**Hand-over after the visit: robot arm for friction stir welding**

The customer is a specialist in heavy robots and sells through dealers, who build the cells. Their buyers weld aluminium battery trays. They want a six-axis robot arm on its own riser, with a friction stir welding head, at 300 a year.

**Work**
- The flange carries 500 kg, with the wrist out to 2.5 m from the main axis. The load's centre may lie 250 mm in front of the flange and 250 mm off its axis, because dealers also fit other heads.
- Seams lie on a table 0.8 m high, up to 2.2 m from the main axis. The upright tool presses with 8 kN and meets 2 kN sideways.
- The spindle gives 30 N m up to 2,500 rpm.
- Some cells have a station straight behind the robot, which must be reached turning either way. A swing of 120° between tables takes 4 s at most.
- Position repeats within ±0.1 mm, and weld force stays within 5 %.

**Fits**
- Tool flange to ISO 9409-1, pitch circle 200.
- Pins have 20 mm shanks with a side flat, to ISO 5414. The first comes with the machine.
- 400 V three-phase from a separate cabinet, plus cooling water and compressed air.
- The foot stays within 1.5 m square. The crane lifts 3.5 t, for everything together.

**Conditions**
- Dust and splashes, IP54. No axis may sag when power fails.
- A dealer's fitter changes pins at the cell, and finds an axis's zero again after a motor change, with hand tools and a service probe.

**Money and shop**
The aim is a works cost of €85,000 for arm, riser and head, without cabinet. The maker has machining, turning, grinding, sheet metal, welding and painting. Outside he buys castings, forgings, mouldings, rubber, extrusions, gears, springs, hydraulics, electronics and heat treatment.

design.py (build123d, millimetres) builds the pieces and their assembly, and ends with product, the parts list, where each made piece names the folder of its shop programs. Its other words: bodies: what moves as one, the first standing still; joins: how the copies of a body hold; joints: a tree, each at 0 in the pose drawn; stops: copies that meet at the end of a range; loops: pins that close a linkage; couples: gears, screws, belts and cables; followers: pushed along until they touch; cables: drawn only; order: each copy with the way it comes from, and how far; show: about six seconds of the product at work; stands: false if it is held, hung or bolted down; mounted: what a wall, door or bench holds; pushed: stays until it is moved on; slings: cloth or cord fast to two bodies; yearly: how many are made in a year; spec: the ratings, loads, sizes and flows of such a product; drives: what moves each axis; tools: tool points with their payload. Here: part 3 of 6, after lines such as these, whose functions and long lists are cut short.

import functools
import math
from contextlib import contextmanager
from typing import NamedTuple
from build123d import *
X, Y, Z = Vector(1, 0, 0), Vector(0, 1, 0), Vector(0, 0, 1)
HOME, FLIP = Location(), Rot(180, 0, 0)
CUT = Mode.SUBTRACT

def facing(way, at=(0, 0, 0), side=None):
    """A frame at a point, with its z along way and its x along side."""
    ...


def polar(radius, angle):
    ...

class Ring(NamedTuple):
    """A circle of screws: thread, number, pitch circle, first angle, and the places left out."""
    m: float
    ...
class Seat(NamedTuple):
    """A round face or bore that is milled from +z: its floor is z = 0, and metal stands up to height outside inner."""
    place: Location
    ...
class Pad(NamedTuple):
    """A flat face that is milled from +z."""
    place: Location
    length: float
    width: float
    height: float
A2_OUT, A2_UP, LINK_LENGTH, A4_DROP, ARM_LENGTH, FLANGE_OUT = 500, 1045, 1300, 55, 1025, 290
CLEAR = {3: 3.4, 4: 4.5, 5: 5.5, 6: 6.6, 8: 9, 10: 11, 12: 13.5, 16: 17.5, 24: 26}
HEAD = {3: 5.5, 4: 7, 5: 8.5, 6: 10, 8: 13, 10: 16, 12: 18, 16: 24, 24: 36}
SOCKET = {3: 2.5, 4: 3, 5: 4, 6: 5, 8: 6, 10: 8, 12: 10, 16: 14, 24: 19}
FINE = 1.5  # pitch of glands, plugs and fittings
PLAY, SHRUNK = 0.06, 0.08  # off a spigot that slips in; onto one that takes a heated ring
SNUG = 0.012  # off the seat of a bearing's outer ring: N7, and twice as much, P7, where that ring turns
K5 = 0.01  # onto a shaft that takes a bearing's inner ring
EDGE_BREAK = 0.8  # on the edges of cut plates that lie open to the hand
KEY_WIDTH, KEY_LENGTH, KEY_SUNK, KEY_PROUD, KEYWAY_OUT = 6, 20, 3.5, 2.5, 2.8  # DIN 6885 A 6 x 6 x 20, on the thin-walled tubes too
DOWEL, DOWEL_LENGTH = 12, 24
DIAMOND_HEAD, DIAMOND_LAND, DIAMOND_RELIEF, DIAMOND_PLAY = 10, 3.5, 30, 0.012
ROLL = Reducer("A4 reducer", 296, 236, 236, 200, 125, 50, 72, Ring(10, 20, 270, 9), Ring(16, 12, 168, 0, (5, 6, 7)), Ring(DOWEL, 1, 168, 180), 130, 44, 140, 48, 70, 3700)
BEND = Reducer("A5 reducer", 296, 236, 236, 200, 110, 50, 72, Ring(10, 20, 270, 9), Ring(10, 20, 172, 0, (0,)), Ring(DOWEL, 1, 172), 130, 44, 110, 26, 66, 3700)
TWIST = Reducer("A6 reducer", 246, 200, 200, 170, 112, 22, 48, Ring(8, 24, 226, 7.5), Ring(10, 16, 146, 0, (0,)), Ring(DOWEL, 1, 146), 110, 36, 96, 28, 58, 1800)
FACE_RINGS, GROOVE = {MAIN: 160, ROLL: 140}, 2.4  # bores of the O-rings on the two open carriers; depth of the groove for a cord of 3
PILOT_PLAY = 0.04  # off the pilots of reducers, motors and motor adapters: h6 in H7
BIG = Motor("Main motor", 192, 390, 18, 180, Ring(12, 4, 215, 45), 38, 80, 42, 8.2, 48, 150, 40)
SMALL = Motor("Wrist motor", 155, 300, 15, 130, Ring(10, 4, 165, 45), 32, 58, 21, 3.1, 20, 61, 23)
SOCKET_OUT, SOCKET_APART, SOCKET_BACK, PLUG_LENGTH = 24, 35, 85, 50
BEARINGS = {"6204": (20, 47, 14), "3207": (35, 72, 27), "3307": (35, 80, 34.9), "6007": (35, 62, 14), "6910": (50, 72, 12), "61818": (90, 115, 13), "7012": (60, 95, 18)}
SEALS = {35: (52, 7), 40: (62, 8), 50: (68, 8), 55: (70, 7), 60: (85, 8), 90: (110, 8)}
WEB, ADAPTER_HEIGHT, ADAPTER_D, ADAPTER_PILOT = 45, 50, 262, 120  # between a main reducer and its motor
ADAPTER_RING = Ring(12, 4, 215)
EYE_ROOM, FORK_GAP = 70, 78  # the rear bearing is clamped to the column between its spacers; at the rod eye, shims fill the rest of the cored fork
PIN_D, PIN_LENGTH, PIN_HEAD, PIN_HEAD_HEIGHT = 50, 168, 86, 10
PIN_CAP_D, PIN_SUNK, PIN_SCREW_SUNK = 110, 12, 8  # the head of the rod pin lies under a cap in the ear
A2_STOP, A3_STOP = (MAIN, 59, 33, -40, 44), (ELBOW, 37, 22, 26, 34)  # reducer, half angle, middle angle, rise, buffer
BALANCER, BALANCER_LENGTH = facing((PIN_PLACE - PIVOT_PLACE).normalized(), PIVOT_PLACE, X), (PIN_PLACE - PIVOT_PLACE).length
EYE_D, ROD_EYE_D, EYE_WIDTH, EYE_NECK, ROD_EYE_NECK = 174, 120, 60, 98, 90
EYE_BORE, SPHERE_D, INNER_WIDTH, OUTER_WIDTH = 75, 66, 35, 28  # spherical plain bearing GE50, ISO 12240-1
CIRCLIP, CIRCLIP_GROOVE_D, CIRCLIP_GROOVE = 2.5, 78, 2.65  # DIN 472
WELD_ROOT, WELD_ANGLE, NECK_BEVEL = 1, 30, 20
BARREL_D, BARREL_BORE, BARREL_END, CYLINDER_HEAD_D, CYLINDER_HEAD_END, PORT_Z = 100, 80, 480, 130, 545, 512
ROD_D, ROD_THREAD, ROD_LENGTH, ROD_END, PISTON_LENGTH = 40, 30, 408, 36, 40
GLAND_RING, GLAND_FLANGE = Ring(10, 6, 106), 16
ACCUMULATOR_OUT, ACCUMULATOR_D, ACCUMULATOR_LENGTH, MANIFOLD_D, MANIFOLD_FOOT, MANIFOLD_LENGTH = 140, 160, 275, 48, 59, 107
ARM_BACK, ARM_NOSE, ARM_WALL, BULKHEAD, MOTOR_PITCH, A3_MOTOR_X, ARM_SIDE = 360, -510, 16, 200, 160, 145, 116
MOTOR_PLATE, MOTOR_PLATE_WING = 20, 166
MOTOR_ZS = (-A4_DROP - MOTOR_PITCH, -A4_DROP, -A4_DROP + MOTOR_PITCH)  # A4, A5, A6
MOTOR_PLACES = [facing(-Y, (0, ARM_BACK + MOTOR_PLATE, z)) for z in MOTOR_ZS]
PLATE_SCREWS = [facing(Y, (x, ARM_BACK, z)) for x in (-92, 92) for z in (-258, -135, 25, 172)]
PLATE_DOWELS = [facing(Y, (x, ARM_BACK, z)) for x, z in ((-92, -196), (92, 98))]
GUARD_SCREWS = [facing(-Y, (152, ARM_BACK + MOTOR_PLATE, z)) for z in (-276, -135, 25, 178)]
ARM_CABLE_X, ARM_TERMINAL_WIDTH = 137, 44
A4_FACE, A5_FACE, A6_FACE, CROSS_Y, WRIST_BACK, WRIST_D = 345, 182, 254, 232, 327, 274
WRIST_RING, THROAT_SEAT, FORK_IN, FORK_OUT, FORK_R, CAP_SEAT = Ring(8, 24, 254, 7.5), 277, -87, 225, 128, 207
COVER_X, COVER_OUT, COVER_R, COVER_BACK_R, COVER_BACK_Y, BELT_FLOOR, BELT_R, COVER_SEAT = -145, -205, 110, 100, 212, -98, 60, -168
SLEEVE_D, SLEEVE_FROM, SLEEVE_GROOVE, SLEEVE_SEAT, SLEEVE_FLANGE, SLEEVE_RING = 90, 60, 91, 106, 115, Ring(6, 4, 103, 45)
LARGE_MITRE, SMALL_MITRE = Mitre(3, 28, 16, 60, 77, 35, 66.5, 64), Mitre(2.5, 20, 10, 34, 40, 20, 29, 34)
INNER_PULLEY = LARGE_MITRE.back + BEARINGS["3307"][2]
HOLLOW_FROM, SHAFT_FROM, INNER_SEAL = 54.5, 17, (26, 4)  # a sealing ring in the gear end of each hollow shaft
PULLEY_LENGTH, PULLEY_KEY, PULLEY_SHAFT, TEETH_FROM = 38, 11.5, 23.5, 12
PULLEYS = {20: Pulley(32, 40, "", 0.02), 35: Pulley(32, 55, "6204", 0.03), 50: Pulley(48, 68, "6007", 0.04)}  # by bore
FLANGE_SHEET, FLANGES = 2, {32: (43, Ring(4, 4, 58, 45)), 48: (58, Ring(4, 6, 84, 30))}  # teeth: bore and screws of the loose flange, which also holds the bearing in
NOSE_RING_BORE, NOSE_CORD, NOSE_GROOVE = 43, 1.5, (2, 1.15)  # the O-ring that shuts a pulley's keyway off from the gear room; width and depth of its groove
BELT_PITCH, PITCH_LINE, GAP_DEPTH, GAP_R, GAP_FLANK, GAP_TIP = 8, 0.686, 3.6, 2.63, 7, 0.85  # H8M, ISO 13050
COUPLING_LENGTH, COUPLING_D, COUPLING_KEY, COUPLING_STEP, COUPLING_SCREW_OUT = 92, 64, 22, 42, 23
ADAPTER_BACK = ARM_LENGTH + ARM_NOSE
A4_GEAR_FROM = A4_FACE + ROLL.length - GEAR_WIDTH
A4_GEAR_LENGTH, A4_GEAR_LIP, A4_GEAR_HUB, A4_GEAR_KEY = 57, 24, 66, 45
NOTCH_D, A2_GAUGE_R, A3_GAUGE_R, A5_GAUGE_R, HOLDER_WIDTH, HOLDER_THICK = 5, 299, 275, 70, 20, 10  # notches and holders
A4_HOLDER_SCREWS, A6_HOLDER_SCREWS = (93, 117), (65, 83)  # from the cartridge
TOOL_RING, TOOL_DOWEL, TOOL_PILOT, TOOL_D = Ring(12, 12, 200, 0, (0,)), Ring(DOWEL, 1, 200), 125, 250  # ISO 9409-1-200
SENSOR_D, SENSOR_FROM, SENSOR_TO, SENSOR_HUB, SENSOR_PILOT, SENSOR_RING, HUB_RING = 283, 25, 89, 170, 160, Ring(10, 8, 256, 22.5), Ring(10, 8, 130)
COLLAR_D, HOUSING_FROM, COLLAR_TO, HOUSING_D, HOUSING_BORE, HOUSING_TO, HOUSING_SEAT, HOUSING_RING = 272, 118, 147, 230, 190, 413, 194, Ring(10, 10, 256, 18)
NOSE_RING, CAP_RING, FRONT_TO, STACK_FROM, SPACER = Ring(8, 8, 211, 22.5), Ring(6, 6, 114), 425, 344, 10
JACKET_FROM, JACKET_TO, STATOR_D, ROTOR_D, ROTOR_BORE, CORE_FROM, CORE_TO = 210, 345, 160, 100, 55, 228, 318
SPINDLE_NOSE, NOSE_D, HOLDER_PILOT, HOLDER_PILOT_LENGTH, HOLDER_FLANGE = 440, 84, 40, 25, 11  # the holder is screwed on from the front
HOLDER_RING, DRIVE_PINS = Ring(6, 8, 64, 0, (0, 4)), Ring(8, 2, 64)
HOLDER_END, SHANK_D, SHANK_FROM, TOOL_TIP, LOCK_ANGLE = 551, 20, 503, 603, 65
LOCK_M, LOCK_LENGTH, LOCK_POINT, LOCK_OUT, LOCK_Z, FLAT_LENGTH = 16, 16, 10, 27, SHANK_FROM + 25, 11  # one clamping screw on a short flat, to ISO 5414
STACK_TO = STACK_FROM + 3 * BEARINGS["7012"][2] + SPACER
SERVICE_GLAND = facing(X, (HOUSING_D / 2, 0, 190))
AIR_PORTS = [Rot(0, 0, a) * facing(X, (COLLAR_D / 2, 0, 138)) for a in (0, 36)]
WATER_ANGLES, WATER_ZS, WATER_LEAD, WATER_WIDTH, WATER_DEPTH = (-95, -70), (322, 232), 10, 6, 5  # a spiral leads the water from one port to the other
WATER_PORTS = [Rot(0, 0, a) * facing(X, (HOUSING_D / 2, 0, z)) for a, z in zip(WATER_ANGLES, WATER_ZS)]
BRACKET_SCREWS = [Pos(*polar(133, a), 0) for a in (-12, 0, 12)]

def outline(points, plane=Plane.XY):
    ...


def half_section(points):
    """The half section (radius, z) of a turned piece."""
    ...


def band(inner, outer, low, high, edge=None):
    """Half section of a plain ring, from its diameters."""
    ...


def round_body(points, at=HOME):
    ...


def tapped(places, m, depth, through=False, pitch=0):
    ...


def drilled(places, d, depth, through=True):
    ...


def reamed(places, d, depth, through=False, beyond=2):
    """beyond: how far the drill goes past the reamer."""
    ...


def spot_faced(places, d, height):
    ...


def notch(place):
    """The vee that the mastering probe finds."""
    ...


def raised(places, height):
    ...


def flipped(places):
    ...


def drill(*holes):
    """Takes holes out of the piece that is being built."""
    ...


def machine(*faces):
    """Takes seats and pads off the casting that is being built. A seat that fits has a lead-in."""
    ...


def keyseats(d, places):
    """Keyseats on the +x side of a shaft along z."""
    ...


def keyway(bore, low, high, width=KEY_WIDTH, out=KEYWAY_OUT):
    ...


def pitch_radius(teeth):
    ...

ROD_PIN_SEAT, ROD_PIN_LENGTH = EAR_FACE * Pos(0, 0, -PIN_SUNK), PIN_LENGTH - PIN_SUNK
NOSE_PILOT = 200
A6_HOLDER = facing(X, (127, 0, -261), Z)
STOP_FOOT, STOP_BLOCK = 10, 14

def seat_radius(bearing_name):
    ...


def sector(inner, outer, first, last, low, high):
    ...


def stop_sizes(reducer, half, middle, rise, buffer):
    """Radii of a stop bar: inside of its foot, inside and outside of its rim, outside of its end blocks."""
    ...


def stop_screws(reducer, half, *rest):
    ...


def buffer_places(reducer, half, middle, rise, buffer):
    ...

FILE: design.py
def stop_holes(*stop):
    ring = stop[0].case_ring
    return drilled([ring.on(z=STOP_FOOT)[k] for k in stop_screws(*stop)], CLEAR[ring.m], STOP_FOOT), tapped(buffer_places(*stop), 10, 18)


def stop_bar(*stop):
    (foot, rim, outer, end), half, rise = stop_sizes(*stop), stop[1], stop[3]
    low, high = min(rise, 0), STOP_FOOT + max(rise, 0)
    with BuildPart() as bar:
        add(sector(foot, outer, -half, half, 0, STOP_FOOT))
        add(sector(rim, outer, -half, half, low, high))
        add([sector(rim, end, a, a + STOP_BLOCK, low, high) for a in (-half, half - STOP_BLOCK)])
        fillet([edge for edge in bar.edges().filter_by(Axis.Z) if abs(math.hypot(edge.center().X, edge.center().Y) - outer) < 0.01], 11)
        drill(*stop_holes(*stop))
    return bar.part


A2_NOTCH = notch(Pos(*polar(A2_GAUGE_R, A2_STOP[2] - 90), STOP_FOOT))


def make_a2_stop():
    with BuildPart() as bar:
        add(stop_bar(*A2_STOP))
        drill(A2_NOTCH)
    return bar.part


def make_a3_stop():
    return stop_bar(*A3_STOP)


ADAPTER_R, ADAPTER_GROOVE, ADAPTER_SEAL = (ADAPTER_PILOT - PILOT_PLAY) / 2, -20, 26
MOTOR_ADAPTER_SHAPE = [(36, -26, 1), (ADAPTER_R, -26, 1), (ADAPTER_R, ADAPTER_GROOVE - 2), (ADAPTER_R - GROOVE, ADAPTER_GROOVE - 2), (ADAPTER_R - GROOVE, ADAPTER_GROOVE + 2), (ADAPTER_R, ADAPTER_GROOVE + 2), (ADAPTER_R, 0),
                       (ADAPTER_D / 2, 0, 1), (ADAPTER_D / 2, ADAPTER_HEIGHT, 1), (BIG.pilot / 2, ADAPTER_HEIGHT, 0.8), (BIG.pilot / 2, ADAPTER_SEAL, 1), (SEALS[60][0] / 2, ADAPTER_SEAL, 0.8),
                       (SEALS[60][0] / 2, ADAPTER_SEAL - SEALS[60][1]), (36, ADAPTER_SEAL - SEALS[60][1])]
VENT = Rot(0, 0, 112.5) * facing(X, (ADAPTER_D / 2, 0, 10))  # lets the air out as the oil is pumped in from below
VENT_HOLES = [tapped([VENT], 10, 11, pitch=1), drilled([VENT], 9, ADAPTER_D / 2 - 34)]
MOTOR_ADAPTER_HOLES = [tapped(BIG.ring.on(z=ADAPTER_HEIGHT), 12, 26), spot_faced(ADAPTER_RING.on(z=30), 20, ADAPTER_HEIGHT - 30), drilled(ADAPTER_RING.on(z=30), CLEAR[12], 30)]


def make_motor_adapter():
    with BuildPart() as adapter:
        revolve(half_section(MOTOR_ADAPTER_SHAPE))
        drill(*MOTOR_ADAPTER_HOLES, *VENT_HOLES)
    return adapter.part


ROLL_HOUSING_LENGTH = ADAPTER_BACK - A4_FACE - ROLL.back
ROLL_BEARING = ADAPTER_BACK - A4_GEAR_FROM - A4_GEAR_LENGTH
ROLL_FLOOR, ROLL_TAIL = ADAPTER_BACK - A4_FACE - ROLL.length - 4, -18
ROLL_HOUSING_SHAPE = [(SEALS[50][0] / 2, ROLL_TAIL, 0.8), (55, ROLL_TAIL, 1), (55, -6), (NOSE_PILOT / 2 - PLAY / 2, -6, 1), (NOSE_PILOT / 2 - PLAY / 2, 0), (150, 0, 0.8), (150, ROLL_HOUSING_LENGTH, 0.8),
                      (ROLL.body / 2, ROLL_HOUSING_LENGTH, 0.8), (ROLL.body / 2, ROLL_FLOOR), (70, ROLL_FLOOR, 1), (70, ROLL_BEARING), (seat_radius("6910"), ROLL_BEARING, 0.8),
                      (seat_radius("6910"), ROLL_BEARING - BEARINGS["6910"][2]), (32, ROLL_BEARING - BEARINGS["6910"][2]), (32, ROLL_TAIL + SEALS[50][1]), (SEALS[50][0] / 2, ROLL_TAIL + SEALS[50][1])]
A4_PLUGS = [facing(Y * side, (0, side * 150, ROLL_FLOOR + 11)) for side in (-1, 1)]  # drain and filler
A4_HOLDER = facing(X, (148.5, 0, ADAPTER_BACK - (A4_FACE + WRIST_BACK) / 2), -Z)
A4_HOLDER_PAD = Pad(A4_HOLDER * Pos(sum(A4_HOLDER_SCREWS) / 2, 0, 0) * Rot(0, 0, 90), 46, 50, 1.5)
ROLL_HOUSING_HOLES = [drilled(ROLL.case_ring.on(z=ROLL_HOUSING_LENGTH), CLEAR[10], ROLL_HOUSING_LENGTH)]
ROLL_HOUSING_SIDE_HOLES = [tapped([A4_HOLDER * Pos(x, 0, 0) for x in A4_HOLDER_SCREWS], 6, 13), tapped(A4_PLUGS, 16, 34, True, FINE)]


def make_a4_housing():
    with BuildPart() as housing:
        revolve(half_section(ROLL_HOUSING_SHAPE))
        machine(A4_HOLDER_PAD)
        drill(*ROLL_HOUSING_HOLES, *ROLL_HOUSING_SIDE_HOLES)
    return housing.part


WRIST_FLANGE, WRIST_SPIGOT = A4_FACE - WRIST_BACK, 23
FLANGE_SHOULDER = CROSS_Y + LARGE_MITRE.back + BEARINGS["3207"][2] - WRIST_BACK
WRIST_FLANGE_SHAPE = [(seat_radius("3207"), -WRIST_SPIGOT, 0.6), (SLEEVE_D / 2 - PLAY / 2, -WRIST_SPIGOT, 1), (SLEEVE_D / 2 - PLAY / 2, 0), (WRIST_D / 2, 0, 0.8), (WRIST_D / 2, WRIST_FLANGE, 0.8),
                      (ROLL.recess / 2 - PILOT_PLAY / 2, WRIST_FLANGE), (ROLL.recess / 2 - PILOT_PLAY / 2, WRIST_FLANGE + 6, 1), (SEALS[35][0] / 2, WRIST_FLANGE + 6, 0.6), (SEALS[35][0] / 2, WRIST_FLANGE + 6 - SEALS[35][1]),
                      (24, WRIST_FLANGE + 6 - SEALS[35][1]), (24, FLANGE_SHOULDER), (seat_radius("3207"), FLANGE_SHOULDER)]
WRIST_FLANGE_HOLES = [drilled(WRIST_RING.on(z=WRIST_FLANGE), CLEAR[8], WRIST_FLANGE), drilled(ROLL.output_ring.on(z=WRIST_FLANGE), CLEAR[16], WRIST_FLANGE), reamed(ROLL.dowel.on(z=WRIST_FLANGE), DOWEL, WRIST_FLANGE, True)]
A4_NOTCH = notch(facing(X, (WRIST_D / 2, 0, WRIST_FLANGE / 2)))


def make_wrist_flange():
    with BuildPart() as flange:
        revolve(half_section(WRIST_FLANGE_SHAPE))
        drill(*WRIST_FLANGE_HOLES, A4_NOTCH)
    return flange.part


CAP_THICK = 8
WRIST_CAP_SHAPE = [(0, -18), (52, -18, 2), (52, A5_FACE - CAP_SEAT - 6), (BEND.recess / 2 - PLAY / 2, A5_FACE - CAP_SEAT - 6, 1), (BEND.recess / 2 - PLAY / 2, 0), (101, 0, 0.5), (101, CAP_THICK, 1),
                   (72, CAP_THICK, 2), (72, 2), (56, 2, 1), (56, -4), (0, -4)]
WRIST_CAP_HOLES = [drilled(BEND.output_ring.on(z=CAP_THICK), CLEAR[10], CAP_THICK)]


def make_wrist_cap():
    with BuildPart() as cap:
        revolve(half_section(WRIST_CAP_SHAPE))
        drill(*WRIST_CAP_HOLES)
    return cap.part


SLEEVE_R, SLEEVE_SEAL = SLEEVE_D / 2 - 0.015, INNER_PULLEY + 1.5
SLEEVE_TO = SLEEVE_SEAL + SEALS[55][1]
SLEEVE_SHAPE = [(seat_radius("3307"), SLEEVE_FROM, 0.6), (SLEEVE_R, SLEEVE_FROM, 1.5), (SLEEVE_R, SLEEVE_GROOVE - 1.5), (SLEEVE_D / 2 - 1.5, SLEEVE_GROOVE - 1.5), (SLEEVE_D / 2 - 1.5, SLEEVE_GROOVE + 1.5),
                (SLEEVE_R, SLEEVE_GROOVE + 1.5), (SLEEVE_R, -BELT_FLOOR), (SLEEVE_FLANGE / 2, -BELT_FLOOR, 0.5), (SLEEVE_FLANGE / 2, SLEEVE_SEAT, 0.5), (SLEEVE_D / 2, SLEEVE_SEAT), (SLEEVE_D / 2, SLEEVE_TO, 0.5),
                (SEALS[55][0] / 2, SLEEVE_TO, 0.6), (SEALS[55][0] / 2, SLEEVE_SEAL), (33.5, SLEEVE_SEAL), (33.5, INNER_PULLEY), (seat_radius("3307"), INNER_PULLEY)]
SLEEVE_HOLES = [drilled(SLEEVE_RING.on(z=SLEEVE_SEAT), CLEAR[6], SLEEVE_SEAT + BELT_FLOOR)]


def make_bearing_sleeve():
    with BuildPart() as sleeve:
        revolve(half_section(SLEEVE_SHAPE))
        drill(*SLEEVE_HOLES)
    return sleeve.part


class Shaft(NamedTuple):
    """A shaft that is ground to k5. One that is sealed has the seat of a sealing ring in its low end."""
    d: float
    bore: float
    low: float
    high: float
    keys: tuple
    collar: tuple = ()
    lead_in: float = 0.8
    sealed: bool = False

    def shape(self):
        r, seat, floor = (self.d + K5) / 2, INNER_SEAL[0] / 2, self.low + INNER_SEAL[1] + 0.5
        collar = [(r, self.collar[0]), (13, self.collar[0], 0.5), (13, self.collar[1], 0.5), (r, self.collar[1])] if self.collar else []
        mouth = [(self.bore / 2, floor), (seat, floor), (seat, self.low, 0.3)] if self.sealed else [(self.bore / 2, self.low)]
        return [*mouth, (r, self.low, self.lead_in), *collar, (r, self.high, self.lead_in), (self.bore / 2, self.high)]


OUTER_PULLEY = INNER_PULLEY + PULLEY_LENGTH
APEX_TO_ARM = ARM_LENGTH - CROSS_Y  # the long shafts are measured from the apex of the first bevel pairs
A4_PULLEY, A6_PULLEY, COUPLING_FROM = (APEX_TO_ARM + BULKHEAD + k * PULLEY_LENGTH for k in range(3))
A5_GEAR_END, A5_GEAR_KEY = A5_FACE - BEND.length, 58
HOLLOW_SHAFT = Shaft(35, 22, HOLLOW_FROM, INNER_PULLEY + PULLEY_SHAFT, (LARGE_MITRE.key, INNER_PULLEY + PULLEY_KEY), sealed=True)
CROSS_SHAFT = Shaft(20, 0, SHAFT_FROM, OUTER_PULLEY + PULLEY_LENGTH, (SMALL_MITRE.key, OUTER_PULLEY + PULLEY_KEY))
PIVOT_SHAFT = Shaft(20, 0, 2 - A5_GEAR_END, OUTER_PULLEY + PULLEY_LENGTH, (-A5_GEAR_KEY, OUTER_PULLEY + PULLEY_KEY), (SMALL_MITRE.back - 6, SMALL_MITRE.back))
JACK_SHAFT = Shaft(20, 0, A4_PULLEY - BEARINGS["6204"][2], COUPLING_FROM + 38, (A4_PULLEY + PULLEY_KEY, A6_PULLEY + PULLEY_KEY, COUPLING_FROM + COUPLING_KEY))
A4_TUBE = Shaft(50, 40, A4_GEAR_FROM - CROSS_Y + A4_GEAR_LIP, A4_PULLEY + PULLEY_SHAFT, (A4_GEAR_FROM - CROSS_Y + A4_GEAR_KEY, A4_PULLEY + PULLEY_KEY), lead_in=1.5)
A6_TUBE = Shaft(35, 25, HOLLOW_FROM, A6_PULLEY + PULLEY_SHAFT, (LARGE_MITRE.key, A6_PULLEY + PULLEY_KEY), lead_in=1.5, sealed=True)
A5_SHAFT = Shaft(20, 0, SHAFT_FROM, COUPLING_FROM + 38, (SMALL_MITRE.key, COUPLING_FROM + COUPLING_KEY), lead_in=1.5)
STEADY_AT = 545
STEADY_SHAPE = [(10.04, 0, 1.5), (12.45, 0, 0.4), (12.45, 20, 0.4), (10.04, 20, 1.5)]


def turned_shaft(shaft):
    with BuildPart() as part:
        revolve(half_section(shaft.shape()))
        keyseats(shaft.d, shaft.keys)
    return part.part


def make_hollow_shaft():
    return turned_shaft(HOLLOW_SHAFT)


def make_cross_shaft():
    return turned_shaft(CROSS_SHAFT)


def make_pivot_shaft():
    return turned_shaft(PIVOT_SHAFT)


def make_jack_shaft():
    return turned_shaft(JACK_SHAFT)


def make_a4_tube():
    return turned_shaft(A4_TUBE)


def make_a6_tube():
    return turned_shaft(A6_TUBE)


def make_a5_shaft():
    return turned_shaft(A5_SHAFT)


def pulley_radii(teeth):
    """Of the teeth's tips, and of the flanges."""
    tip = pitch_radius(teeth) - PITCH_LINE
    return round(tip, 2), round(tip) + 4


def pulley_fits(bore):
    """Diameters of a pulley's bore, and of the seat of the bearing inside it."""
    size = PULLEYS[bore]
    return bore + K5 - size.grip, size.inside and BEARINGS[size.inside][1] - 2 * SNUG


def pulley_shape(bore):
    size, (hole, seat) = PULLEYS[bore], pulley_fits(bore)
    (tip, flange), nose = pulley_radii(size.teeth), bore / 2 + (7 if size.hub in SEALS else 3.5)
    mouth = [(seat / 2, PULLEY_LENGTH, 0.5), *((d / 2, PULLEY_LENGTH - BEARINGS[size.inside][2]) for d in (seat, hole))] if seat else [(hole / 2, PULLEY_LENGTH, 0.5)]
    return [(hole / 2, 0, 0.5), (nose, 0), (nose, 1), (size.hub / 2, 1, 1), (size.hub / 2, TEETH_FROM - 2), (flange, TEETH_FROM - 2), (flange, TEETH_FROM), (tip, TEETH_FROM), (tip, PULLEY_LENGTH), *mouth]


def pulley_holes(bore):
    return tapped(FLANGES[PULLEYS[bore].teeth][1].on(z=PULLEY_LENGTH), 4, 10)


def tooth_gap(teeth):
    """The centre of the round floor of the gap on +x, and three points of its +y side: where the floor ends, where the flank ends, and where the tip's radius ends."""
    tip = pulley_radii(teeth)[0]
    centre, flank, normal = Vector(tip - GAP_DEPTH + GAP_R, 0), Vector(polar(1, GAP_FLANK)), Vector(polar(1, GAP_FLANK + 90))
    start = centre + normal * (GAP_R + GAP_TIP)
    run = math.sqrt((tip - GAP_TIP) ** 2 - start.dot(normal) ** 2) - start.dot(flank)
    return centre, [centre + normal * GAP_R, centre + normal * GAP_R + flank * run, (start + flank * run).normalized() * tip]


def pulley(bore):
    teeth = PULLEYS[bore].teeth
    centre, (floor, flank, top) = tooth_gap(teeth)
    with BuildSketch() as gap:
        with BuildLine():
            RadiusArc(centre - X * GAP_R, floor, GAP_R)
            Line(floor, flank)
            RadiusArc(flank, top, -GAP_TIP)
            Polyline(top, top + X, (top.X + 1, 0))
            mirror(about=Plane.XZ)
        make_face()
    with BuildPart() as wheel:
        revolve(half_section(pulley_shape(bore)))
        with BuildSketch(Plane.XY.offset(TEETH_FROM)):
            with PolarLocations(0, teeth):
                add(gap.sketch)
        extrude(amount=PULLEY_LENGTH, mode=CUT)
        keyway(bore, 0, PULLEY_LENGTH)
        drill(pulley_holes(bore))
        if PULLEYS[bore].hub in SEALS:
            revolve(half_section(band(NOSE_RING_BORE, NOSE_RING_BORE + 2 * NOSE_GROOVE[0], 0, NOSE_GROOVE[1])), mode=CUT)
    return wheel.part


def make_pulley_20():
    return pulley(20)


def make_pulley_35():
    return pulley(35)


def make_pulley_50():
    return pulley(50)


def pulley_flange(teeth):
    bore, ring = FLANGES[teeth]
    return turned(band(bore, 2 * pulley_radii(teeth)[1], 0, FLANGE_SHEET), drilled(ring.on(z=FLANGE_SHEET), CLEAR[ring.m], FLANGE_SHEET))


def make_pulley_flange():
    return pulley_flange(PULLEYS[20].teeth)


def make_large_pulley_flange():
    return pulley_flange(PULLEYS[50].teeth)


PLATE_AT = facing(Y, (0, ARM_BACK, 0), Z)
PLATE_OUTLINE = [(-306, -104, 18), (212, -104, 18), (212, MOTOR_PLATE_WING, 18), (-306, MOTOR_PLATE_WING, 18)]
PLATE_SLOT = (2 * SOCKET_APART + 24, 24)


def on_plate(places):
    return [Pos((PLATE_AT.inverse() * place).position.X, (PLATE_AT.inverse() * place).position.Y, MOTOR_PLATE) for place in places]


PLATE_HOLES = [tapped(on_plate([place for motor in MOTOR_PLACES for place in SMALL.ring.on(motor)]), 10, MOTOR_PLATE, True), drilled(on_plate(PLATE_SCREWS), CLEAR[10], MOTOR_PLATE),
               drilled(on_plate(GUARD_SCREWS), CLEAR[8], MOTOR_PLATE)]
PLATE_SEATS = [Seat(Pos(z, 0, -0.5), SMALL.pilot, 0, MOTOR_PLATE + 0.5, True) for z in MOTOR_ZS]
PLATE_DOWEL_SEATS = [Seat(place * Pos(0, 0, -MOTOR_PLATE - 0.5), DOWEL, 0, MOTOR_PLATE + 0.5, True) for place in on_plate(PLATE_DOWELS)]


def make_motor_plate():
    with BuildPart() as plate:
        extrude(outline(PLATE_OUTLINE), MOTOR_PLATE, dir=Z)
        chamfer(plate.edges().filter_by(Plane.XY), EDGE_BREAK)
        with BuildSketch():
            with Locations(*[(z, ARM_CABLE_X) for z in MOTOR_ZS]):
                SlotOverall(*PLATE_SLOT)
        extrude(amount=MOTOR_PLATE, mode=CUT)
        machine(*PLATE_SEATS, *PLATE_DOWEL_SEATS)
        drill(*PLATE_HOLES)
    return plate.part


# ---- Counterbalance
ROD_TO = BALANCER_LENGTH - ROD_EYE_NECK
ROD_FROM = ROD_TO - ROD_LENGTH


def eye_outline(d, neck, width, bevel=0):
    """An eye about the origin, with a neck toward +x."""
    with BuildSketch() as sketch:
        Circle(d / 2)
        Rectangle(neck, width, align=(Align.MIN, Align.CENTER))
        fillet([v for v in sketch.vertices() if abs(abs(v.Y) - width / 2) < 1e-6 and v.X < neck - 1], 10)
        if bevel:
            chamfer(sketch.vertices().group_by(Axis.X)[-1], bevel)
    return sketch.sketch


def relief(bore, z, width):
    """A groove with ramps of 20 degrees where a port meets a bore, so that seals pass clear of the port's edge."""
    return [(bore / 2, z + width / 2 + 4), (bore / 2 + 1.5, z + width / 2), (bore / 2 + 1.5, z - width / 2), (bore / 2, z - width / 2 - 4)]


EYE_SEAT = Seat(Pos(0, 0, -EYE_WIDTH / 2 - 1), EYE_BORE - SNUG, 0, EYE_WIDTH + 1, True)
CIRCLIP_GROOVES = (-OUTER_WIDTH / 2 - CIRCLIP_GROOVE, OUTER_WIDTH / 2)
REAR_EYE_SIZE, ROD_EYE_SIZE = (EYE_D, EYE_NECK, BARREL_D, NECK_BEVEL), (ROD_EYE_D, ROD_EYE_NECK, 60)
ROD_EYE_HOLES = [tapped([facing(X, (ROD_EYE_NECK, 0, 0))], ROD_THREAD, ROD_END, pitch=FINE)]


def bearing_eye(size, *holes):
    with BuildPart() as eye:
        extrude(eye_outline(*size), EYE_WIDTH / 2, both=True)
        machine(EYE_SEAT)
        add([round_body(band(0, CIRCLIP_GROOVE_D, z, z + CIRCLIP_GROOVE)) for z in CIRCLIP_GROOVES], mode=CUT)
        if holes:
            drill(*holes)
    return eye.part


def make_rear_eye():
    return bearing_eye(REAR_EYE_SIZE)


def make_rod_eye():
    return bearing_eye(ROD_EYE_SIZE, *ROD_EYE_HOLES)


def pin_shape(length, sunk=0):
    """A pin that is hardened and ground to g6. sunk: how far under its head the screw bears."""
    r, bore = PIN_D / 2 - 0.01, CLEAR[12] / 2
    mouth = [(10, PIN_HEAD_HEIGHT), (10, -sunk), (bore, -sunk)] if sunk else [(bore, PIN_HEAD_HEIGHT)]
    return [(bore, -length), (r, -length, 1.5), (r, 0), (PIN_HEAD / 2, 0, 0.5), (PIN_HEAD / 2, PIN_HEAD_HEIGHT, 1.5), *mouth]


# A spacer bears on the inner ring, and its flange keeps spatter out of the eye. The eye can tilt 0.8 degrees between the two
EYE_SPACER_SHAPE = [(PIN_D / 2 + 0.05, INNER_WIDTH / 2, 0.3), (28, INNER_WIDTH / 2), (28, 20), (EYE_BORE / 2 - 1, 20, 1), (EYE_BORE / 2 - 1, EYE_WIDTH / 2 + 0.6), (PIN_HEAD / 2, EYE_WIDTH / 2 + 0.6, 0.3),
                    (PIN_HEAD / 2, EYE_ROOM / 2, 0.3), (PIN_D / 2 + 0.05, EYE_ROOM / 2, 1)]
EYE_CAP_TOP, WASHER = 22, 3
EYE_CAP_SHAPE = [(CLEAR[12] / 2, PIN_HEAD_HEIGHT), (PIN_HEAD / 2 + 0.2, PIN_HEAD_HEIGHT), (PIN_HEAD / 2 + 0.2, -3, 0.5), (EYE_D / 2 - 3, -3, 0.5), (EYE_D / 2 - 3, 10, 4), (50, 19), (20, EYE_CAP_TOP), (CLEAR[12] / 2, EYE_CAP_TOP)]
BARREL_FROM, WELD_R = EYE_NECK + 18, BARREL_BORE / 2 + WELD_ROOT
WELD_BEVEL = (BARREL_D / 2 - WELD_R) * math.tan(math.radians(WELD_ANGLE))
CYLINDER_FOOT_SHAPE = [(0, EYE_NECK), (BARREL_D / 2, EYE_NECK, 0.5), (BARREL_D / 2, BARREL_FROM - WELD_BEVEL), (WELD_R, BARREL_FROM), (BARREL_BORE / 2 - 0.15, BARREL_FROM), (BARREL_BORE / 2 - 0.15, BARREL_FROM + 8, 1), (0, BARREL_FROM + 8)]
BARREL_SHAPE = [(BARREL_BORE / 2, BARREL_FROM), (WELD_R, BARREL_FROM), (BARREL_D / 2, BARREL_FROM + WELD_BEVEL), (BARREL_D / 2, BARREL_END), (BARREL_BORE / 2, BARREL_END)]
BREATHER = facing(Y, (0, BARREL_D / 2, BARREL_FROM + 30))  # of the room behind the piston
BARREL_HOLES = [tapped([BREATHER], 10, 11, True, 1)]
HEAD_FROM, GLAND_FROM = BARREL_END - 14, CYLINDER_HEAD_END - 22
CYLINDER_HEAD_SHAPE = [(BARREL_D / 2 + 0.15, HEAD_FROM, 1), (CYLINDER_HEAD_D / 2, HEAD_FROM, 4), (CYLINDER_HEAD_D / 2, CYLINDER_HEAD_END, 1), (BARREL_BORE / 2, CYLINDER_HEAD_END, 1.5),
                       *relief(BARREL_BORE, PORT_Z, 22), (BARREL_BORE / 2, BARREL_END), (BARREL_D / 2 + 0.15, BARREL_END)]
MANIFOLDS = [facing(Y * side, (0, side * MANIFOLD_FOOT, PORT_Z), -Z) for side in (1, -1)]
CYLINDER_HEAD_HOLES = [tapped(GLAND_RING.on(z=CYLINDER_HEAD_END), 10, 18)]
CYLINDER_HEAD_PORTS = [hole for port in MANIFOLDS for hole in (spot_faced([port], MANIFOLD_D + 2, 7), drilled([port], 20, MANIFOLD_FOOT - 36))]
BLEED = facing(-X, (4 - CYLINDER_HEAD_D / 2, 0, PORT_Z))
BLEED_HOLES = [spot_faced([BLEED], 40, 5), tapped([BLEED], 10, 22, True, 1)]
GLAND_NOSE, GLAND_NOSE_D = CYLINDER_HEAD_END + GLAND_FLANGE + 14, 66
WIPER_AT = GLAND_NOSE - 8
GLAND_SHAPE = [(ROD_D / 2 + 0.04, GLAND_FROM, 1), (BARREL_BORE / 2 - PLAY / 2, GLAND_FROM, 1.5), (BARREL_BORE / 2 - PLAY / 2, GLAND_FROM + 7), (BARREL_BORE / 2 - 2.4, GLAND_FROM + 7), (BARREL_BORE / 2 - 2.4, GLAND_FROM + 11),
               (BARREL_BORE / 2 - PLAY / 2, GLAND_FROM + 11), (BARREL_BORE / 2 - PLAY / 2, CYLINDER_HEAD_END), (CYLINDER_HEAD_D / 2 - 1, CYLINDER_HEAD_END, 0.5), (CYLINDER_HEAD_D / 2 - 1, CYLINDER_HEAD_END + GLAND_FLANGE, 1),
               (GLAND_NOSE_D / 2, CYLINDER_HEAD_END + GLAND_FLANGE), (GLAND_NOSE_D / 2, GLAND_NOSE, 1), (ROD_D / 2 + 1.5, GLAND_NOSE, 0.5), (ROD_D / 2 + 1.5, WIPER_AT + 4), (ROD_D / 2 + 4, WIPER_AT + 4),
               (ROD_D / 2 + 4, WIPER_AT), (ROD_D / 2 + 1.5, WIPER_AT), (ROD_D / 2 + 1.5, WIPER_AT - 1), (ROD_D / 2 + 0.04, WIPER_AT - 2.5), (ROD_D / 2 + 0.04, GLAND_FROM + 24),
               (ROD_D / 2 + 4, GLAND_FROM + 24), (ROD_D / 2 + 4, GLAND_FROM + 18), (ROD_D / 2 + 0.04, GLAND_FROM + 18)]
GLAND_HOLES = [drilled(GLAND_RING.on(z=CYLINDER_HEAD_END + GLAND_FLANGE), CLEAR[10], GLAND_FLANGE)]
ROD_SHAPE = [(0, -ROD_END + 2), (ROD_THREAD / 2, -ROD_END + 2, 1.5), (ROD_THREAD / 2, -5), (13.8, -4), (13.8, 0), (ROD_D / 2, 0, 1), (ROD_D / 2, ROD_LENGTH, 1), (13.8, ROD_LENGTH), (13.8, ROD_LENGTH + 4),
             (ROD_THREAD / 2, ROD_LENGTH + 5), (ROD_THREAD / 2, ROD_LENGTH + ROD_END - 4, 1.5), (0, ROD_LENGTH + ROD_END - 4)]
PISTON_SHAPE = [(ROD_THREAD / 2, -PISTON_LENGTH), (BARREL_BORE / 2 - 0.15, -PISTON_LENGTH, 1.5), (BARREL_BORE / 2 - 0.15, -23), (BARREL_BORE / 2 - 5, -23), (BARREL_BORE / 2 - 5, -17), (BARREL_BORE / 2 - 0.15, -17),
                (BARREL_BORE / 2 - 0.15, 0, 1.5), (ROD_THREAD / 2, 0)]
MANIFOLD_SHAPE = [(0, -14), (9.9, -14, 1.2), (9.9, 0), (MANIFOLD_D / 2, 0, 0.8), (MANIFOLD_D / 2, MANIFOLD_LENGTH, 3), (0, MANIFOLD_LENGTH)]
ACCUMULATOR_PORT = facing(X, (MANIFOLD_D / 2 - 6, 0, ACCUMULATOR_OUT - MANIFOLD_FOOT))  # deep enough for a whole sealing face of 30
GAUGE_PORT = facing(Y, (0, MANIFOLD_D / 2 - 3, 39))
MANIFOLD_BORE = [drilled([Pos(0, 0, -14) * FLIP], 10, ACCUMULATOR_OUT - MANIFOLD_FOOT + 16, False)]
MANIFOLD_PORTS = [spot_faced([ACCUMULATOR_PORT], 30, 7), tapped([ACCUMULATOR_PORT], 20, 14, pitch=FINE), spot_faced([GAUGE_PORT], 22, 4), tapped([GAUGE_PORT], 12, 15, pitch=FINE)]
MANIFOLD_END = Pos(0, 0, MANIFOLD_LENGTH)
MANIFOLD_END_HOLES = [drilled([MANIFOLD_END], 9, 26), tapped([MANIFOLD_END], 10, 11, pitch=1)]


def turned(shape, *holes):
    """A turned piece with its holes."""
    with BuildPart() as piece:
        revolve(half_section(shape))
        if holes:
            drill(*holes)
    return piece.part


def make_eye_spacer():
    return turned(EYE_SPACER_SHAPE)


def make_pivot_pin():
    return turned(pin_shape(PIN_LENGTH))


def make_rod_pin():
    return turned(pin_shape(ROD_PIN_LENGTH, PIN_SCREW_SUNK))


def make_eye_cap():
    return turned(EYE_CAP_SHAPE)


def make_cylinder_foot():
    return turned(CYLINDER_FOOT_SHAPE)


def make_cylinder_barrel():
    return turned(BARREL_SHAPE, *BARREL_HOLES)


def make_cylinder_head():
    return turned(CYLINDER_HEAD_SHAPE, *CYLINDER_HEAD_HOLES, *CYLINDER_HEAD_PORTS, *BLEED_HOLES)


def make_rod_guide():
    return turned(GLAND_SHAPE, *GLAND_HOLES)


def make_piston_rod():
    return turned(ROD_SHAPE)


def make_piston():
    return turned(PISTON_SHAPE)


def make_manifold():
    return turned(MANIFOLD_SHAPE, *MANIFOLD_BORE, *MANIFOLD_PORTS, *MANIFOLD_END_HOLES)


# ---- Tool flange and welding head
FLANGE_BACK, FLANGE_SEAT = A6_FACE - FLANGE_OUT, -14
TOOL_FLANGE_SHAPE = [(0, FLANGE_BACK - 6), (TWIST.recess / 2 - PLAY / 2, FLANGE_BACK - 6, 1), (TWIST.recess / 2 - PLAY / 2, FLANGE_BACK), (TOOL_D / 2, FLANGE_BACK, 2), (TOOL_D / 2, -12, 1.5), (115, -12), (115, 0, 1),
                     (TOOL_PILOT / 2, 0, 0.8), (TOOL_PILOT / 2, -8), (0, -8)]
TOOL_FLANGE_HOLES = [tapped(TOOL_RING.on(), 12, 22), reamed(TOOL_DOWEL.on(), DOWEL, 12), spot_faced(TWIST.output_ring.on(z=FLANGE_SEAT), 17, -FLANGE_SEAT), drilled(TWIST.output_ring.on(z=FLANGE_SEAT), CLEAR[10], FLANGE_SEAT - FLANGE_BACK)]
TOOL_FLANGE_BACK_HOLES = [reamed(flipped(TWIST.dowel.on(z=FLANGE_BACK)), DOWEL, 14)]
A6_NOTCH = notch(facing(X, (TOOL_D / 2, 0, -A6_HOLDER.position.Z - FLANGE_OUT)))
USED_TOOL_RING = Ring(12, 6, TOOL_RING.circle, 30)
UPPER_ADAPTER_SHAPE = [(45, -6, 1), (TOOL_PILOT / 2 - PLAY / 2, -6, 1), (TOOL_PILOT / 2 - PLAY / 2, 0), (SENSOR_D / 2, 0, 3), (SENSOR_D / 2, SENSOR_FROM, 0.8), (SENSOR_PILOT / 2, SENSOR_FROM, 0.8), (SENSOR_PILOT / 2, SENSOR_FROM - 5), (45, SENSOR_FROM - 5, 1)]
UPPER_ADAPTER_HOLES = [spot_faced(USED_TOOL_RING.on(z=12), 20, SENSOR_FROM - 12), drilled(USED_TOOL_RING.on(z=12), CLEAR[12], 12), tapped(SENSOR_RING.on(z=SENSOR_FROM), 10, SENSOR_FROM, True),
                       reamed(TOOL_DOWEL.on(z=SENSOR_FROM), DOWEL, SENSOR_FROM, True), tapped([Pos(0, 0, SENSOR_FROM) * place for place in BRACKET_SCREWS], 8, SENSOR_FROM, True)]
HUB_SEAT = SENSOR_TO + 12
HOUSING_DOWEL, SHIELD_SCREWS = Ring(8, 1, 217, 180), [Rot(0, 0, a) * facing(X, (0, 0, 124)) for a in (80, 200, 320)]

LOWER_ADAPTER_SHAPE = [(30, SENSOR_TO, 1), (SENSOR_HUB / 2, SENSOR_TO), (SENSOR_HUB / 2, SENSOR_TO - 3, 0.6), (COLLAR_D / 2, SENSOR_TO - 3, 1.5), (COLLAR_D / 2, HOUSING_FROM, 0.8), (HOUSING_SEAT / 2, HOUSING_FROM, 0.8),
                       (HOUSING_SEAT / 2, HOUSING_FROM - 6), (30, HOUSING_FROM - 6, 1)]
LOWER_ADAPTER_HOLES = [spot_faced(HUB_RING.on(z=HUB_SEAT), 18, HOUSING_FROM - 6 - HUB_SEAT), drilled(HUB_RING.on(z=HUB_SEAT), CLEAR[10], HUB_SEAT - SENSOR_TO), tapped(HOUSING_RING.on(z=HOUSING_FROM), 10, 21),
                       reamed(HOUSING_DOWEL.on(z=HOUSING_FROM), 8, 10)]
SHIELD_TO, NOTCH_DEPTH, LIP_D, LIP_TO = 131, 11, 240, 130
CLAMP_FROM = HOUSING_FROM + 0.05  # the ring is faced to the measured lip: its screws nip the lip first, and then its rim lands on the adapter
PORT_RELIEFS = [relief(HOUSING_BORE, z, 12) for z in WATER_ZS]
HOUSING_SHAPE = [(HOUSING_SEAT / 2, HOUSING_FROM, 0.8), (LIP_D / 2, HOUSING_FROM, 0.5), (LIP_D / 2, LIP_TO, 0.6), (HOUSING_D / 2, LIP_TO), (HOUSING_D / 2, HOUSING_TO, 0.5), (HOUSING_SEAT / 2, HOUSING_TO, 0.8),
                 (HOUSING_SEAT / 2, HOUSING_TO - 30), (HOUSING_BORE / 2, HOUSING_TO - 36), *PORT_RELIEFS[0], *PORT_RELIEFS[1], (HOUSING_BORE / 2, SHIELD_TO), (HOUSING_SEAT / 2, SHIELD_TO)]
CLAMP_RING_SHAPE = [(LIP_D / 2 + 0.1, CLAMP_FROM, 0.8), (COLLAR_D / 2, CLAMP_FROM, 0.5), (COLLAR_D / 2, COLLAR_TO, 1), (HOUSING_D / 2 + 0.1, COLLAR_TO, 0.5), (HOUSING_D / 2 + 0.1, LIP_TO, 0.8), (LIP_D / 2 + 0.1, LIP_TO)]
CLAMP_RING_HOLES = [spot_faced(HOUSING_RING.on(z=COLLAR_TO - NOTCH_DEPTH), 20, NOTCH_DEPTH), drilled(HOUSING_RING.on(z=COLLAR_TO - NOTCH_DEPTH), CLEAR[10], COLLAR_TO - NOTCH_DEPTH - CLAMP_FROM)]
CLAMP_RING_PORTS = [drilled(AIR_PORTS, CLEAR[10], 22), drilled([Rot(0, 0, 76) * facing(X, (COLLAR_D / 2, 0, 132))], 8, 6, False)]  # the blind hole takes a hook spanner
HOUSING_NOSE_HOLES = [tapped(NOSE_RING.on(z=HOUSING_TO), 8, 18)]
HOUSING_SIDE_HOLES = [tapped([SERVICE_GLAND], 32, 24, True, FINE), tapped(raised(AIR_PORTS, (HOUSING_D - COLLAR_D) / 2), 10, 22, True, 1), tapped(WATER_PORTS, 12, 22, True, FINE),
                      tapped(raised(SHIELD_SCREWS, LIP_D / 2), 6, 24, True), reamed(flipped(HOUSING_DOWEL.on(z=HOUSING_FROM)), 8, 11, beyond=0)]
REAR_BEARING, RESOLVER_FROM, RESOLVER_TO = HOUSING_FROM - 2, 140, 158
RESOLVER_ROTOR_D, RESOLVER_GAP, RESOLVER_D = 63, 0.4, 95
SHIELD_FROM, SHIELD_BORE, SHIELD_SUNK = HOUSING_FROM - 5.5, BEARINGS["6007"][1] + 0.02, 93  # the rear bearing floats in this plain bore
REAR_SHIELD_SHAPE = [(SHIELD_BORE / 2, SHIELD_FROM, 0.5), (HOUSING_SEAT / 2 - PLAY / 2, SHIELD_FROM, 1), (HOUSING_SEAT / 2 - PLAY / 2, SHIELD_TO, 1), (55, SHIELD_TO), (55, RESOLVER_TO, 1),
                     ((RESOLVER_D - SHRUNK) / 2, RESOLVER_TO, 0.6), ((RESOLVER_D - SHRUNK) / 2, RESOLVER_FROM), (SHIELD_BORE / 2, RESOLVER_FROM, 0.6)]
REAR_SHIELD_HOLES = [drilled(raised(SHIELD_SCREWS, HOUSING_SEAT / 2), 6.1, HOUSING_SEAT / 2 - SHIELD_SUNK - 0.3, False)]  # take the tips of the screws that lock it in the housing
JACKET_R = (HOUSING_BORE - 0.18) / 2  # stator and spigot swell it by 0.06, which leaves 0.12 of play in the housing
JACKET_GROOVES = (JACKET_FROM + 4, JACKET_TO - 10)
JACKET_BORE = STATOR_D - SHRUNK
JACKET_RINGS = sorted([(z, 4, 2.25) for z in JACKET_GROOVES] + [(z - 8, 16, WATER_DEPTH + 0.5) for z in WATER_ZS])  # start, width, depth
JACKET_SHAPE = [(STATOR_D / 2 + 1, JACKET_FROM, 0.8), (JACKET_R, JACKET_FROM, 1.5), *(point for z, width, deep in JACKET_RINGS for point in ((JACKET_R, z), (JACKET_R - deep, z), (JACKET_R - deep, z + width), (JACKET_R, z + width))),
                (JACKET_R, JACKET_TO, 1.5), (JACKET_BORE / 2, JACKET_TO, 0.8), (JACKET_BORE / 2, CORE_FROM - 1), (STATOR_D / 2 + 1, CORE_FROM - 4)]
# Where the spiral runs into a ring groove its land would thin out to nothing, so a disc cutter takes each end back to where it is 1.5 wide
TRIM_CUTTER, TRIM_WIDTH, TRIM_DEPTH, TRIM_SWEEP = 63, 4, 5.25, 60
TRIM_PATH = JACKET_R - TRIM_DEPTH + TRIM_CUTTER / 2
JACKET_TRIMS = [(min(WATER_ZS) + 8 - TRIM_WIDTH / 2, 30), (max(WATER_ZS) - 8 - TRIM_WIDTH / 2, -30 - TRIM_SWEEP)]  # lower flank, first angle
AIR_DUCTS = Ring(8, 2, 112, 30)  # lead the sealing air past the bearings to the gap at the nose
FRONT_HOUSING_SHAPE = [(44, JACKET_TO - 10, 1), (STATOR_D / 2, JACKET_TO - 10, 1), (STATOR_D / 2, JACKET_TO), (HOUSING_BORE / 2 - 1, JACKET_TO, 1), (HOUSING_BORE / 2 - 1, HOUSING_TO - 24), (HOUSING_SEAT / 2 - PLAY / 2, HOUSING_TO - 21),
                       (HOUSING_SEAT / 2 - PLAY / 2, HOUSING_TO), (HOUSING_D / 2, HOUSING_TO, 0.5), (HOUSING_D / 2, FRONT_TO, 1.5), (66, FRONT_TO, 0.5), (66, STACK_TO + 4), (BEARINGS["7012"][1] / 2, STACK_TO + 4, 0.8),
                       (BEARINGS["7012"][1] / 2, STACK_FROM), (44, STACK_FROM)]
FRONT_HOUSING_HOLES = [spot_faced(NOSE_RING.on(z=FRONT_TO - 8), 14, 8), drilled(NOSE_RING.on(z=FRONT_TO - 8), CLEAR[8], FRONT_TO - 8 - HOUSING_TO), tapped(CAP_RING.on(z=STACK_TO + 4), 6, 14),
                       drilled(AIR_DUCTS.on(z=STACK_TO + 4), 8, STACK_TO + 14 - JACKET_TO)]
CAP_FROM = STACK_TO - 0.03  # its spigot is faced to the measured stack, to nip the outer rings
NOSE_CAP_SHAPE = [(43, CAP_FROM), (BEARINGS["7012"][1] / 2 - PLAY / 2, CAP_FROM, 0.5), (BEARINGS["7012"][1] / 2 - PLAY / 2, STACK_TO + 4), (65.5, STACK_TO + 4, 0.5), (65.5, FRONT_TO, 0.8), (36.2, FRONT_TO, 0.5),
                  (36.2, STACK_TO + 6), (43, STACK_TO + 6)]
NOSE_CAP_POCKETS = spot_faced(flipped(AIR_DUCTS._replace(circle=100).on(z=STACK_TO + 8)), 20, 9)
NOSE_CAP_HOLES = [spot_faced(CAP_RING.on(z=FRONT_TO - 7), 11, 7), drilled(CAP_RING.on(z=FRONT_TO - 7), CLEAR[6], FRONT_TO - 11 - STACK_TO)]
SPACER_FROM = STACK_FROM + 2 * BEARINGS["7012"][2]
INNER_SPACER_SHAPE, OUTER_SPACER_SHAPE = band(60.1, 71, SPACER_FROM, SPACER_FROM + SPACER, 0.4), band(84, 94.9, SPACER_FROM, SPACER_FROM + SPACER, 0.4)  # ground as a pair, equal to 0.002, so the bearings keep their own preload
PILOT_END, HOLDER_SEAT = SPINDLE_NOSE - HOLDER_PILOT_LENGTH, SPINDLE_NOSE + HOLDER_FLANGE
NUT_THICK = 14
SPINDLE_SHAPE = [(0, REAR_BEARING), (17.5, REAR_BEARING, 0.8), (17.5, REAR_BEARING + BEARINGS["6007"][2]), (20 + SHRUNK / 2, REAR_BEARING + BEARINGS["6007"][2], 0.5), (20 + SHRUNK / 2, RESOLVER_TO), (24, RESOLVER_TO, 0.5), (24, CORE_FROM - 3),
                 ((ROTOR_BORE + SHRUNK) / 2, CORE_FROM - 2), ((ROTOR_BORE + SHRUNK) / 2, CORE_TO), (28.5, CORE_TO), (28.5, STACK_FROM - 16), (30, STACK_FROM - 14.5), (30, STACK_TO), (36, STACK_TO), (36, FRONT_TO + 1),
                 (NOSE_D / 2, FRONT_TO + 1, 0.5), (NOSE_D / 2, SPINDLE_NOSE, 1), (HOLDER_PILOT / 2, SPINDLE_NOSE, 1), (HOLDER_PILOT / 2, PILOT_END - 3), (0, PILOT_END - 3)]
SPINDLE_HOLES = [reamed(DRIVE_PINS.on(z=SPINDLE_NOSE), 8, 10, beyond=1), tapped(HOLDER_RING.on(z=SPINDLE_NOSE), 6, 10.5)]
HOLDER_SHAPE = [(0, PILOT_END), (HOLDER_PILOT / 2 - 0.01, PILOT_END, 1), (HOLDER_PILOT / 2 - 0.01, SPINDLE_NOSE), (NOSE_D / 2, SPINDLE_NOSE, 0.5), (NOSE_D / 2, HOLDER_SEAT, 1), (26.5, HOLDER_SEAT, 0.5), (26.5, 464), (24.5, 466),
                (24.5, 469), (26.5, 471), (26.5, HOLDER_END, 2), (SHANK_D / 2, HOLDER_END, 0.6), (SHANK_D / 2, SHANK_FROM), (0, SHANK_FROM)]
LOCK_PLACE = Rot(0, 0, LOCK_ANGLE) * facing(X, (LOCK_OUT, 0, LOCK_Z))
HOLDER_HOLES = [tapped([LOCK_PLACE], LOCK_M, LOCK_OUT - 5, True), drilled(flipped(DRIVE_PINS.on(z=SPINDLE_NOSE)), 8.2, HOLDER_FLANGE), drilled(flipped(HOLDER_RING.on(z=SPINDLE_NOSE)), CLEAR[6], HOLDER_FLANGE)]
STIR_PIN_SHAPE = [(0, SHANK_FROM), (SHANK_D / 2 - 0.01, SHANK_FROM, 1), (SHANK_D / 2 - 0.01, 558), (7, 562), (6, 592), (5, TOOL_TIP - 4), (2.5, TOOL_TIP - 4), (1.8, TOOL_TIP), (0, TOOL_TIP)]
SHANK_FLAT = Pad(facing(X, (SHANK_D / 2 - 1.8, 0, LOCK_Z)), SHANK_D, FLAT_LENGTH, 1.8)


def make_tool_flange():
    return turned(TOOL_FLANGE_SHAPE, *TOOL_FLANGE_HOLES, *TOOL_FLANGE_BACK_HOLES, A6_NOTCH)


def make_upper_adapter():
    return turned(UPPER_ADAPTER_SHAPE, *UPPER_ADAPTER_HOLES)


def make_lower_adapter():
    return turned(LOWER_ADAPTER_SHAPE, *LOWER_ADAPTER_HOLES)


def make_spindle_housing():
    return turned(HOUSING_SHAPE, *HOUSING_NOSE_HOLES, *HOUSING_SIDE_HOLES)


def make_clamp_ring():
    return turned(CLAMP_RING_SHAPE, *CLAMP_RING_HOLES, *CLAMP_RING_PORTS)


def make_rear_shield():
    return turned(REAR_SHIELD_SHAPE, *REAR_SHIELD_HOLES)


def make_water_jacket():
    section = half_section(band(2 * (JACKET_R - WATER_DEPTH), HOUSING_BORE + 2, -WATER_WIDTH / 2, WATER_WIDTH / 2))
    turn = Solid.sweep(section, Wire([Edge.make_helix(WATER_LEAD, WATER_LEAD, JACKET_R)]), is_frenet=True)
    with BuildPart() as jacket:
        revolve(half_section(JACKET_SHAPE))
        for z in range(min(WATER_ZS), max(WATER_ZS), WATER_LEAD):
            add(Pos(0, 0, z) * turn, mode=CUT)
        for z, first in JACKET_TRIMS:
            with BuildSketch(Plane.XY.offset(z)):
                SlotArc(Edge.make_circle(TRIM_PATH, start_angle=first, end_angle=first + TRIM_SWEEP), TRIM_CUTTER)
            extrude(amount=TRIM_WIDTH, dir=Z, mode=CUT)
    return jacket.part


def make_front_housing():
    return turned(FRONT_HOUSING_SHAPE, *FRONT_HOUSING_HOLES)


def make_nose_cap():
    return turned(NOSE_CAP_SHAPE, *NOSE_CAP_HOLES, NOSE_CAP_POCKETS)


def make_inner_spacer():
    return turned(INNER_SPACER_SHAPE)


def make_outer_spacer():
    return turned(OUTER_SPACER_SHAPE)


def make_spindle_shaft():
    return turned(SPINDLE_SHAPE, *SPINDLE_HOLES)


def make_tool_holder():
    return turned(HOLDER_SHAPE, *HOLDER_HOLES)


def make_stir_pin():
    with BuildPart() as pin:
        revolve(half_section(STIR_PIN_SHAPE))
        machine(SHANK_FLAT)
    return pin.part


# ---- Bought parts
def cap_screw(m, length):
    with BuildPart() as screw:
        revolve(half_section([(0, -length), (m / 2, -length, 0.6), (m / 2, 0), (HEAD[m] / 2, 0), (HEAD[m] / 2, m, m / 10), (0, m)]))
        with BuildSketch(Plane.XY.offset(0.45 * m)):
            RegularPolygon(SOCKET[m] / 2, 6, major_radius=False)
        extrude(amount=m, mode=CUT)
    return screw.part


def set_screw(m, length):
    with BuildPart() as screw:
        revolve(half_section([(0, -length), (m / 2, -length, 0.6), (m / 2, 0), (0, 0)]))
        with BuildSketch():
            RegularPolygon(m / 4, 6, major_radius=False)
        extrude(amount=-min(0.39 * length, m), mode=CUT)
    return screw.part


def make_clamping_screw():
    """A set screw whose point is small enough for the flat of the shank."""
    with BuildPart() as screw:
        add(set_screw(LOCK_M, LOCK_LENGTH))
        revolve(half_section(band(LOCK_POINT, LOCK_M + 2, -LOCK_LENGTH - 1, 3 - LOCK_LENGTH)), mode=CUT)
    return screw.part


def button_screw(m, length):
    rim, height = 0.95 * m, 0.55 * m
    with BuildPart() as screw:
        with BuildSketch(Plane.XZ):
            with BuildLine():
                Polyline((m / 2, height), (0, height), (0, -length), (m / 2, -length), (m / 2, 0), (rim, 0), (rim, 0.1 * m))
                RadiusArc((rim, 0.1 * m), (m / 2, height), -m)
            make_face()
        revolve()
        with BuildSketch(Plane.XY.offset(0.2 * m)):
            RegularPolygon(m / 3.2, 6, major_radius=False)
        extrude(amount=m, mode=CUT)
    return screw.part


def tapping_screw(d, length):
    with BuildPart() as screw:
        revolve(half_section([(0, -length), (d / 2, -length, d / 3), (d / 2, 0), (d * 0.96, 0), (d * 0.96, d * 0.72, d / 4), (0, d * 0.72)]))
        with Locations((0, 0, d * 0.72)):
            Box(d, 0.8, d / 2, mode=CUT)
            Box(0.8, d, d / 2, mode=CUT)
    return screw.part


def dowel(d, length):
    return turned([(0, 0), (d / 2, 0, d / 10), (d / 2, length, d / 10), (0, length)])


def diamond_pin(shank, d=DOWEL, head=DIAMOND_HEAD, land=DIAMOND_LAND, play=DIAMOND_PLAY):
    """Its round shank, m6, lies toward -z. Its head is ground away but for two lands, which look along y."""
    r = (d - play) / 2
    ridge = land / 2 + r * math.tan(math.radians(DIAMOND_RELIEF))
    with BuildPart() as pin:
        revolve(half_section([(0, -shank), ((d + K5) / 2, -shank, 0.8), ((d + K5) / 2, 0), (r, 0), (r, head - 3), (r - 1.5, head), (0, head)]))
        with BuildSketch():
            Polygon((ridge, 0), (land / 2, r), (d, r), (d, 0), align=None)
            mirror(about=Plane.XZ)
            mirror(about=Plane.YZ)
        extrude(amount=head, dir=Z, mode=CUT)
    return pin.part


def o_ring(bore, cord):
    with BuildPart() as ring:
        Torus((bore + cord) / 2, cord / 2)
    return ring.part


def make_key():
    with BuildPart() as key:
        with BuildSketch(Plane.YZ):
            SlotOverall(KEY_LENGTH - 0.04, KEY_WIDTH - 0.04, rotation=90)
        extrude(amount=KEY_SUNK + KEY_PROUD)
    return key.part


def stud(d, length, head, height, bore=0, nose=None):
    """A screw plug, gland or fitting: a fine thread toward -z, and a hexagon."""
    with BuildPart() as part:
        revolve(half_section([(0, -length), (d / 2, -length, 0.6), (d / 2, 0), (0, 0)]))
        with BuildSketch():
            RegularPolygon(head / 2, 6, major_radius=False)
        extrude(amount=height)
        if nose:
            revolve(half_section([(0, height), (nose[0] / 2, height), (nose[0] / 2, nose[1], 2), (0, nose[1])]))
        if bore:
            Cylinder(bore / 2, 200, mode=CUT)
    return part.part


def make_gland_nut():
    with BuildPart() as nut:
        with BuildSketch():
            RegularPolygon(12, 6, major_radius=False, rotation=30)
            Circle(10, mode=CUT)
        extrude(amount=4)
    return nut.part


def screw_plug(d, length):
    with BuildPart() as plug:
        revolve(half_section([(0, -length), (d / 2, -length, 0.6), (d / 2, 0), (d / 2 + 2.5, 0), (d / 2 + 2.5, 3, 0.5), (0, 3)]))
        with BuildSketch(Plane.XY.offset(-d / 4)):
            RegularPolygon(d / 4, 6, major_radius=False)
        extrude(amount=d, mode=CUT)
    return plug.part


def make_relief_plug():
    """A screw plug with a bore for a sprung ball; the ball is left out."""
    with BuildPart() as plug:
        add(screw_plug(16, 12))
        drill(drilled([Pos(0, 0, -12) * FLIP], 6, 5, False))
    return plug.part


def push_in(d, length):
    """A straight fitting for a tube of 8."""
    with BuildPart() as fitting:
        add(stud(d, length, 15, 8, 6, (15, 22)))
        revolve(half_section(band(0, 8.4, 8, 22)), mode=CUT)
    return fitting.part
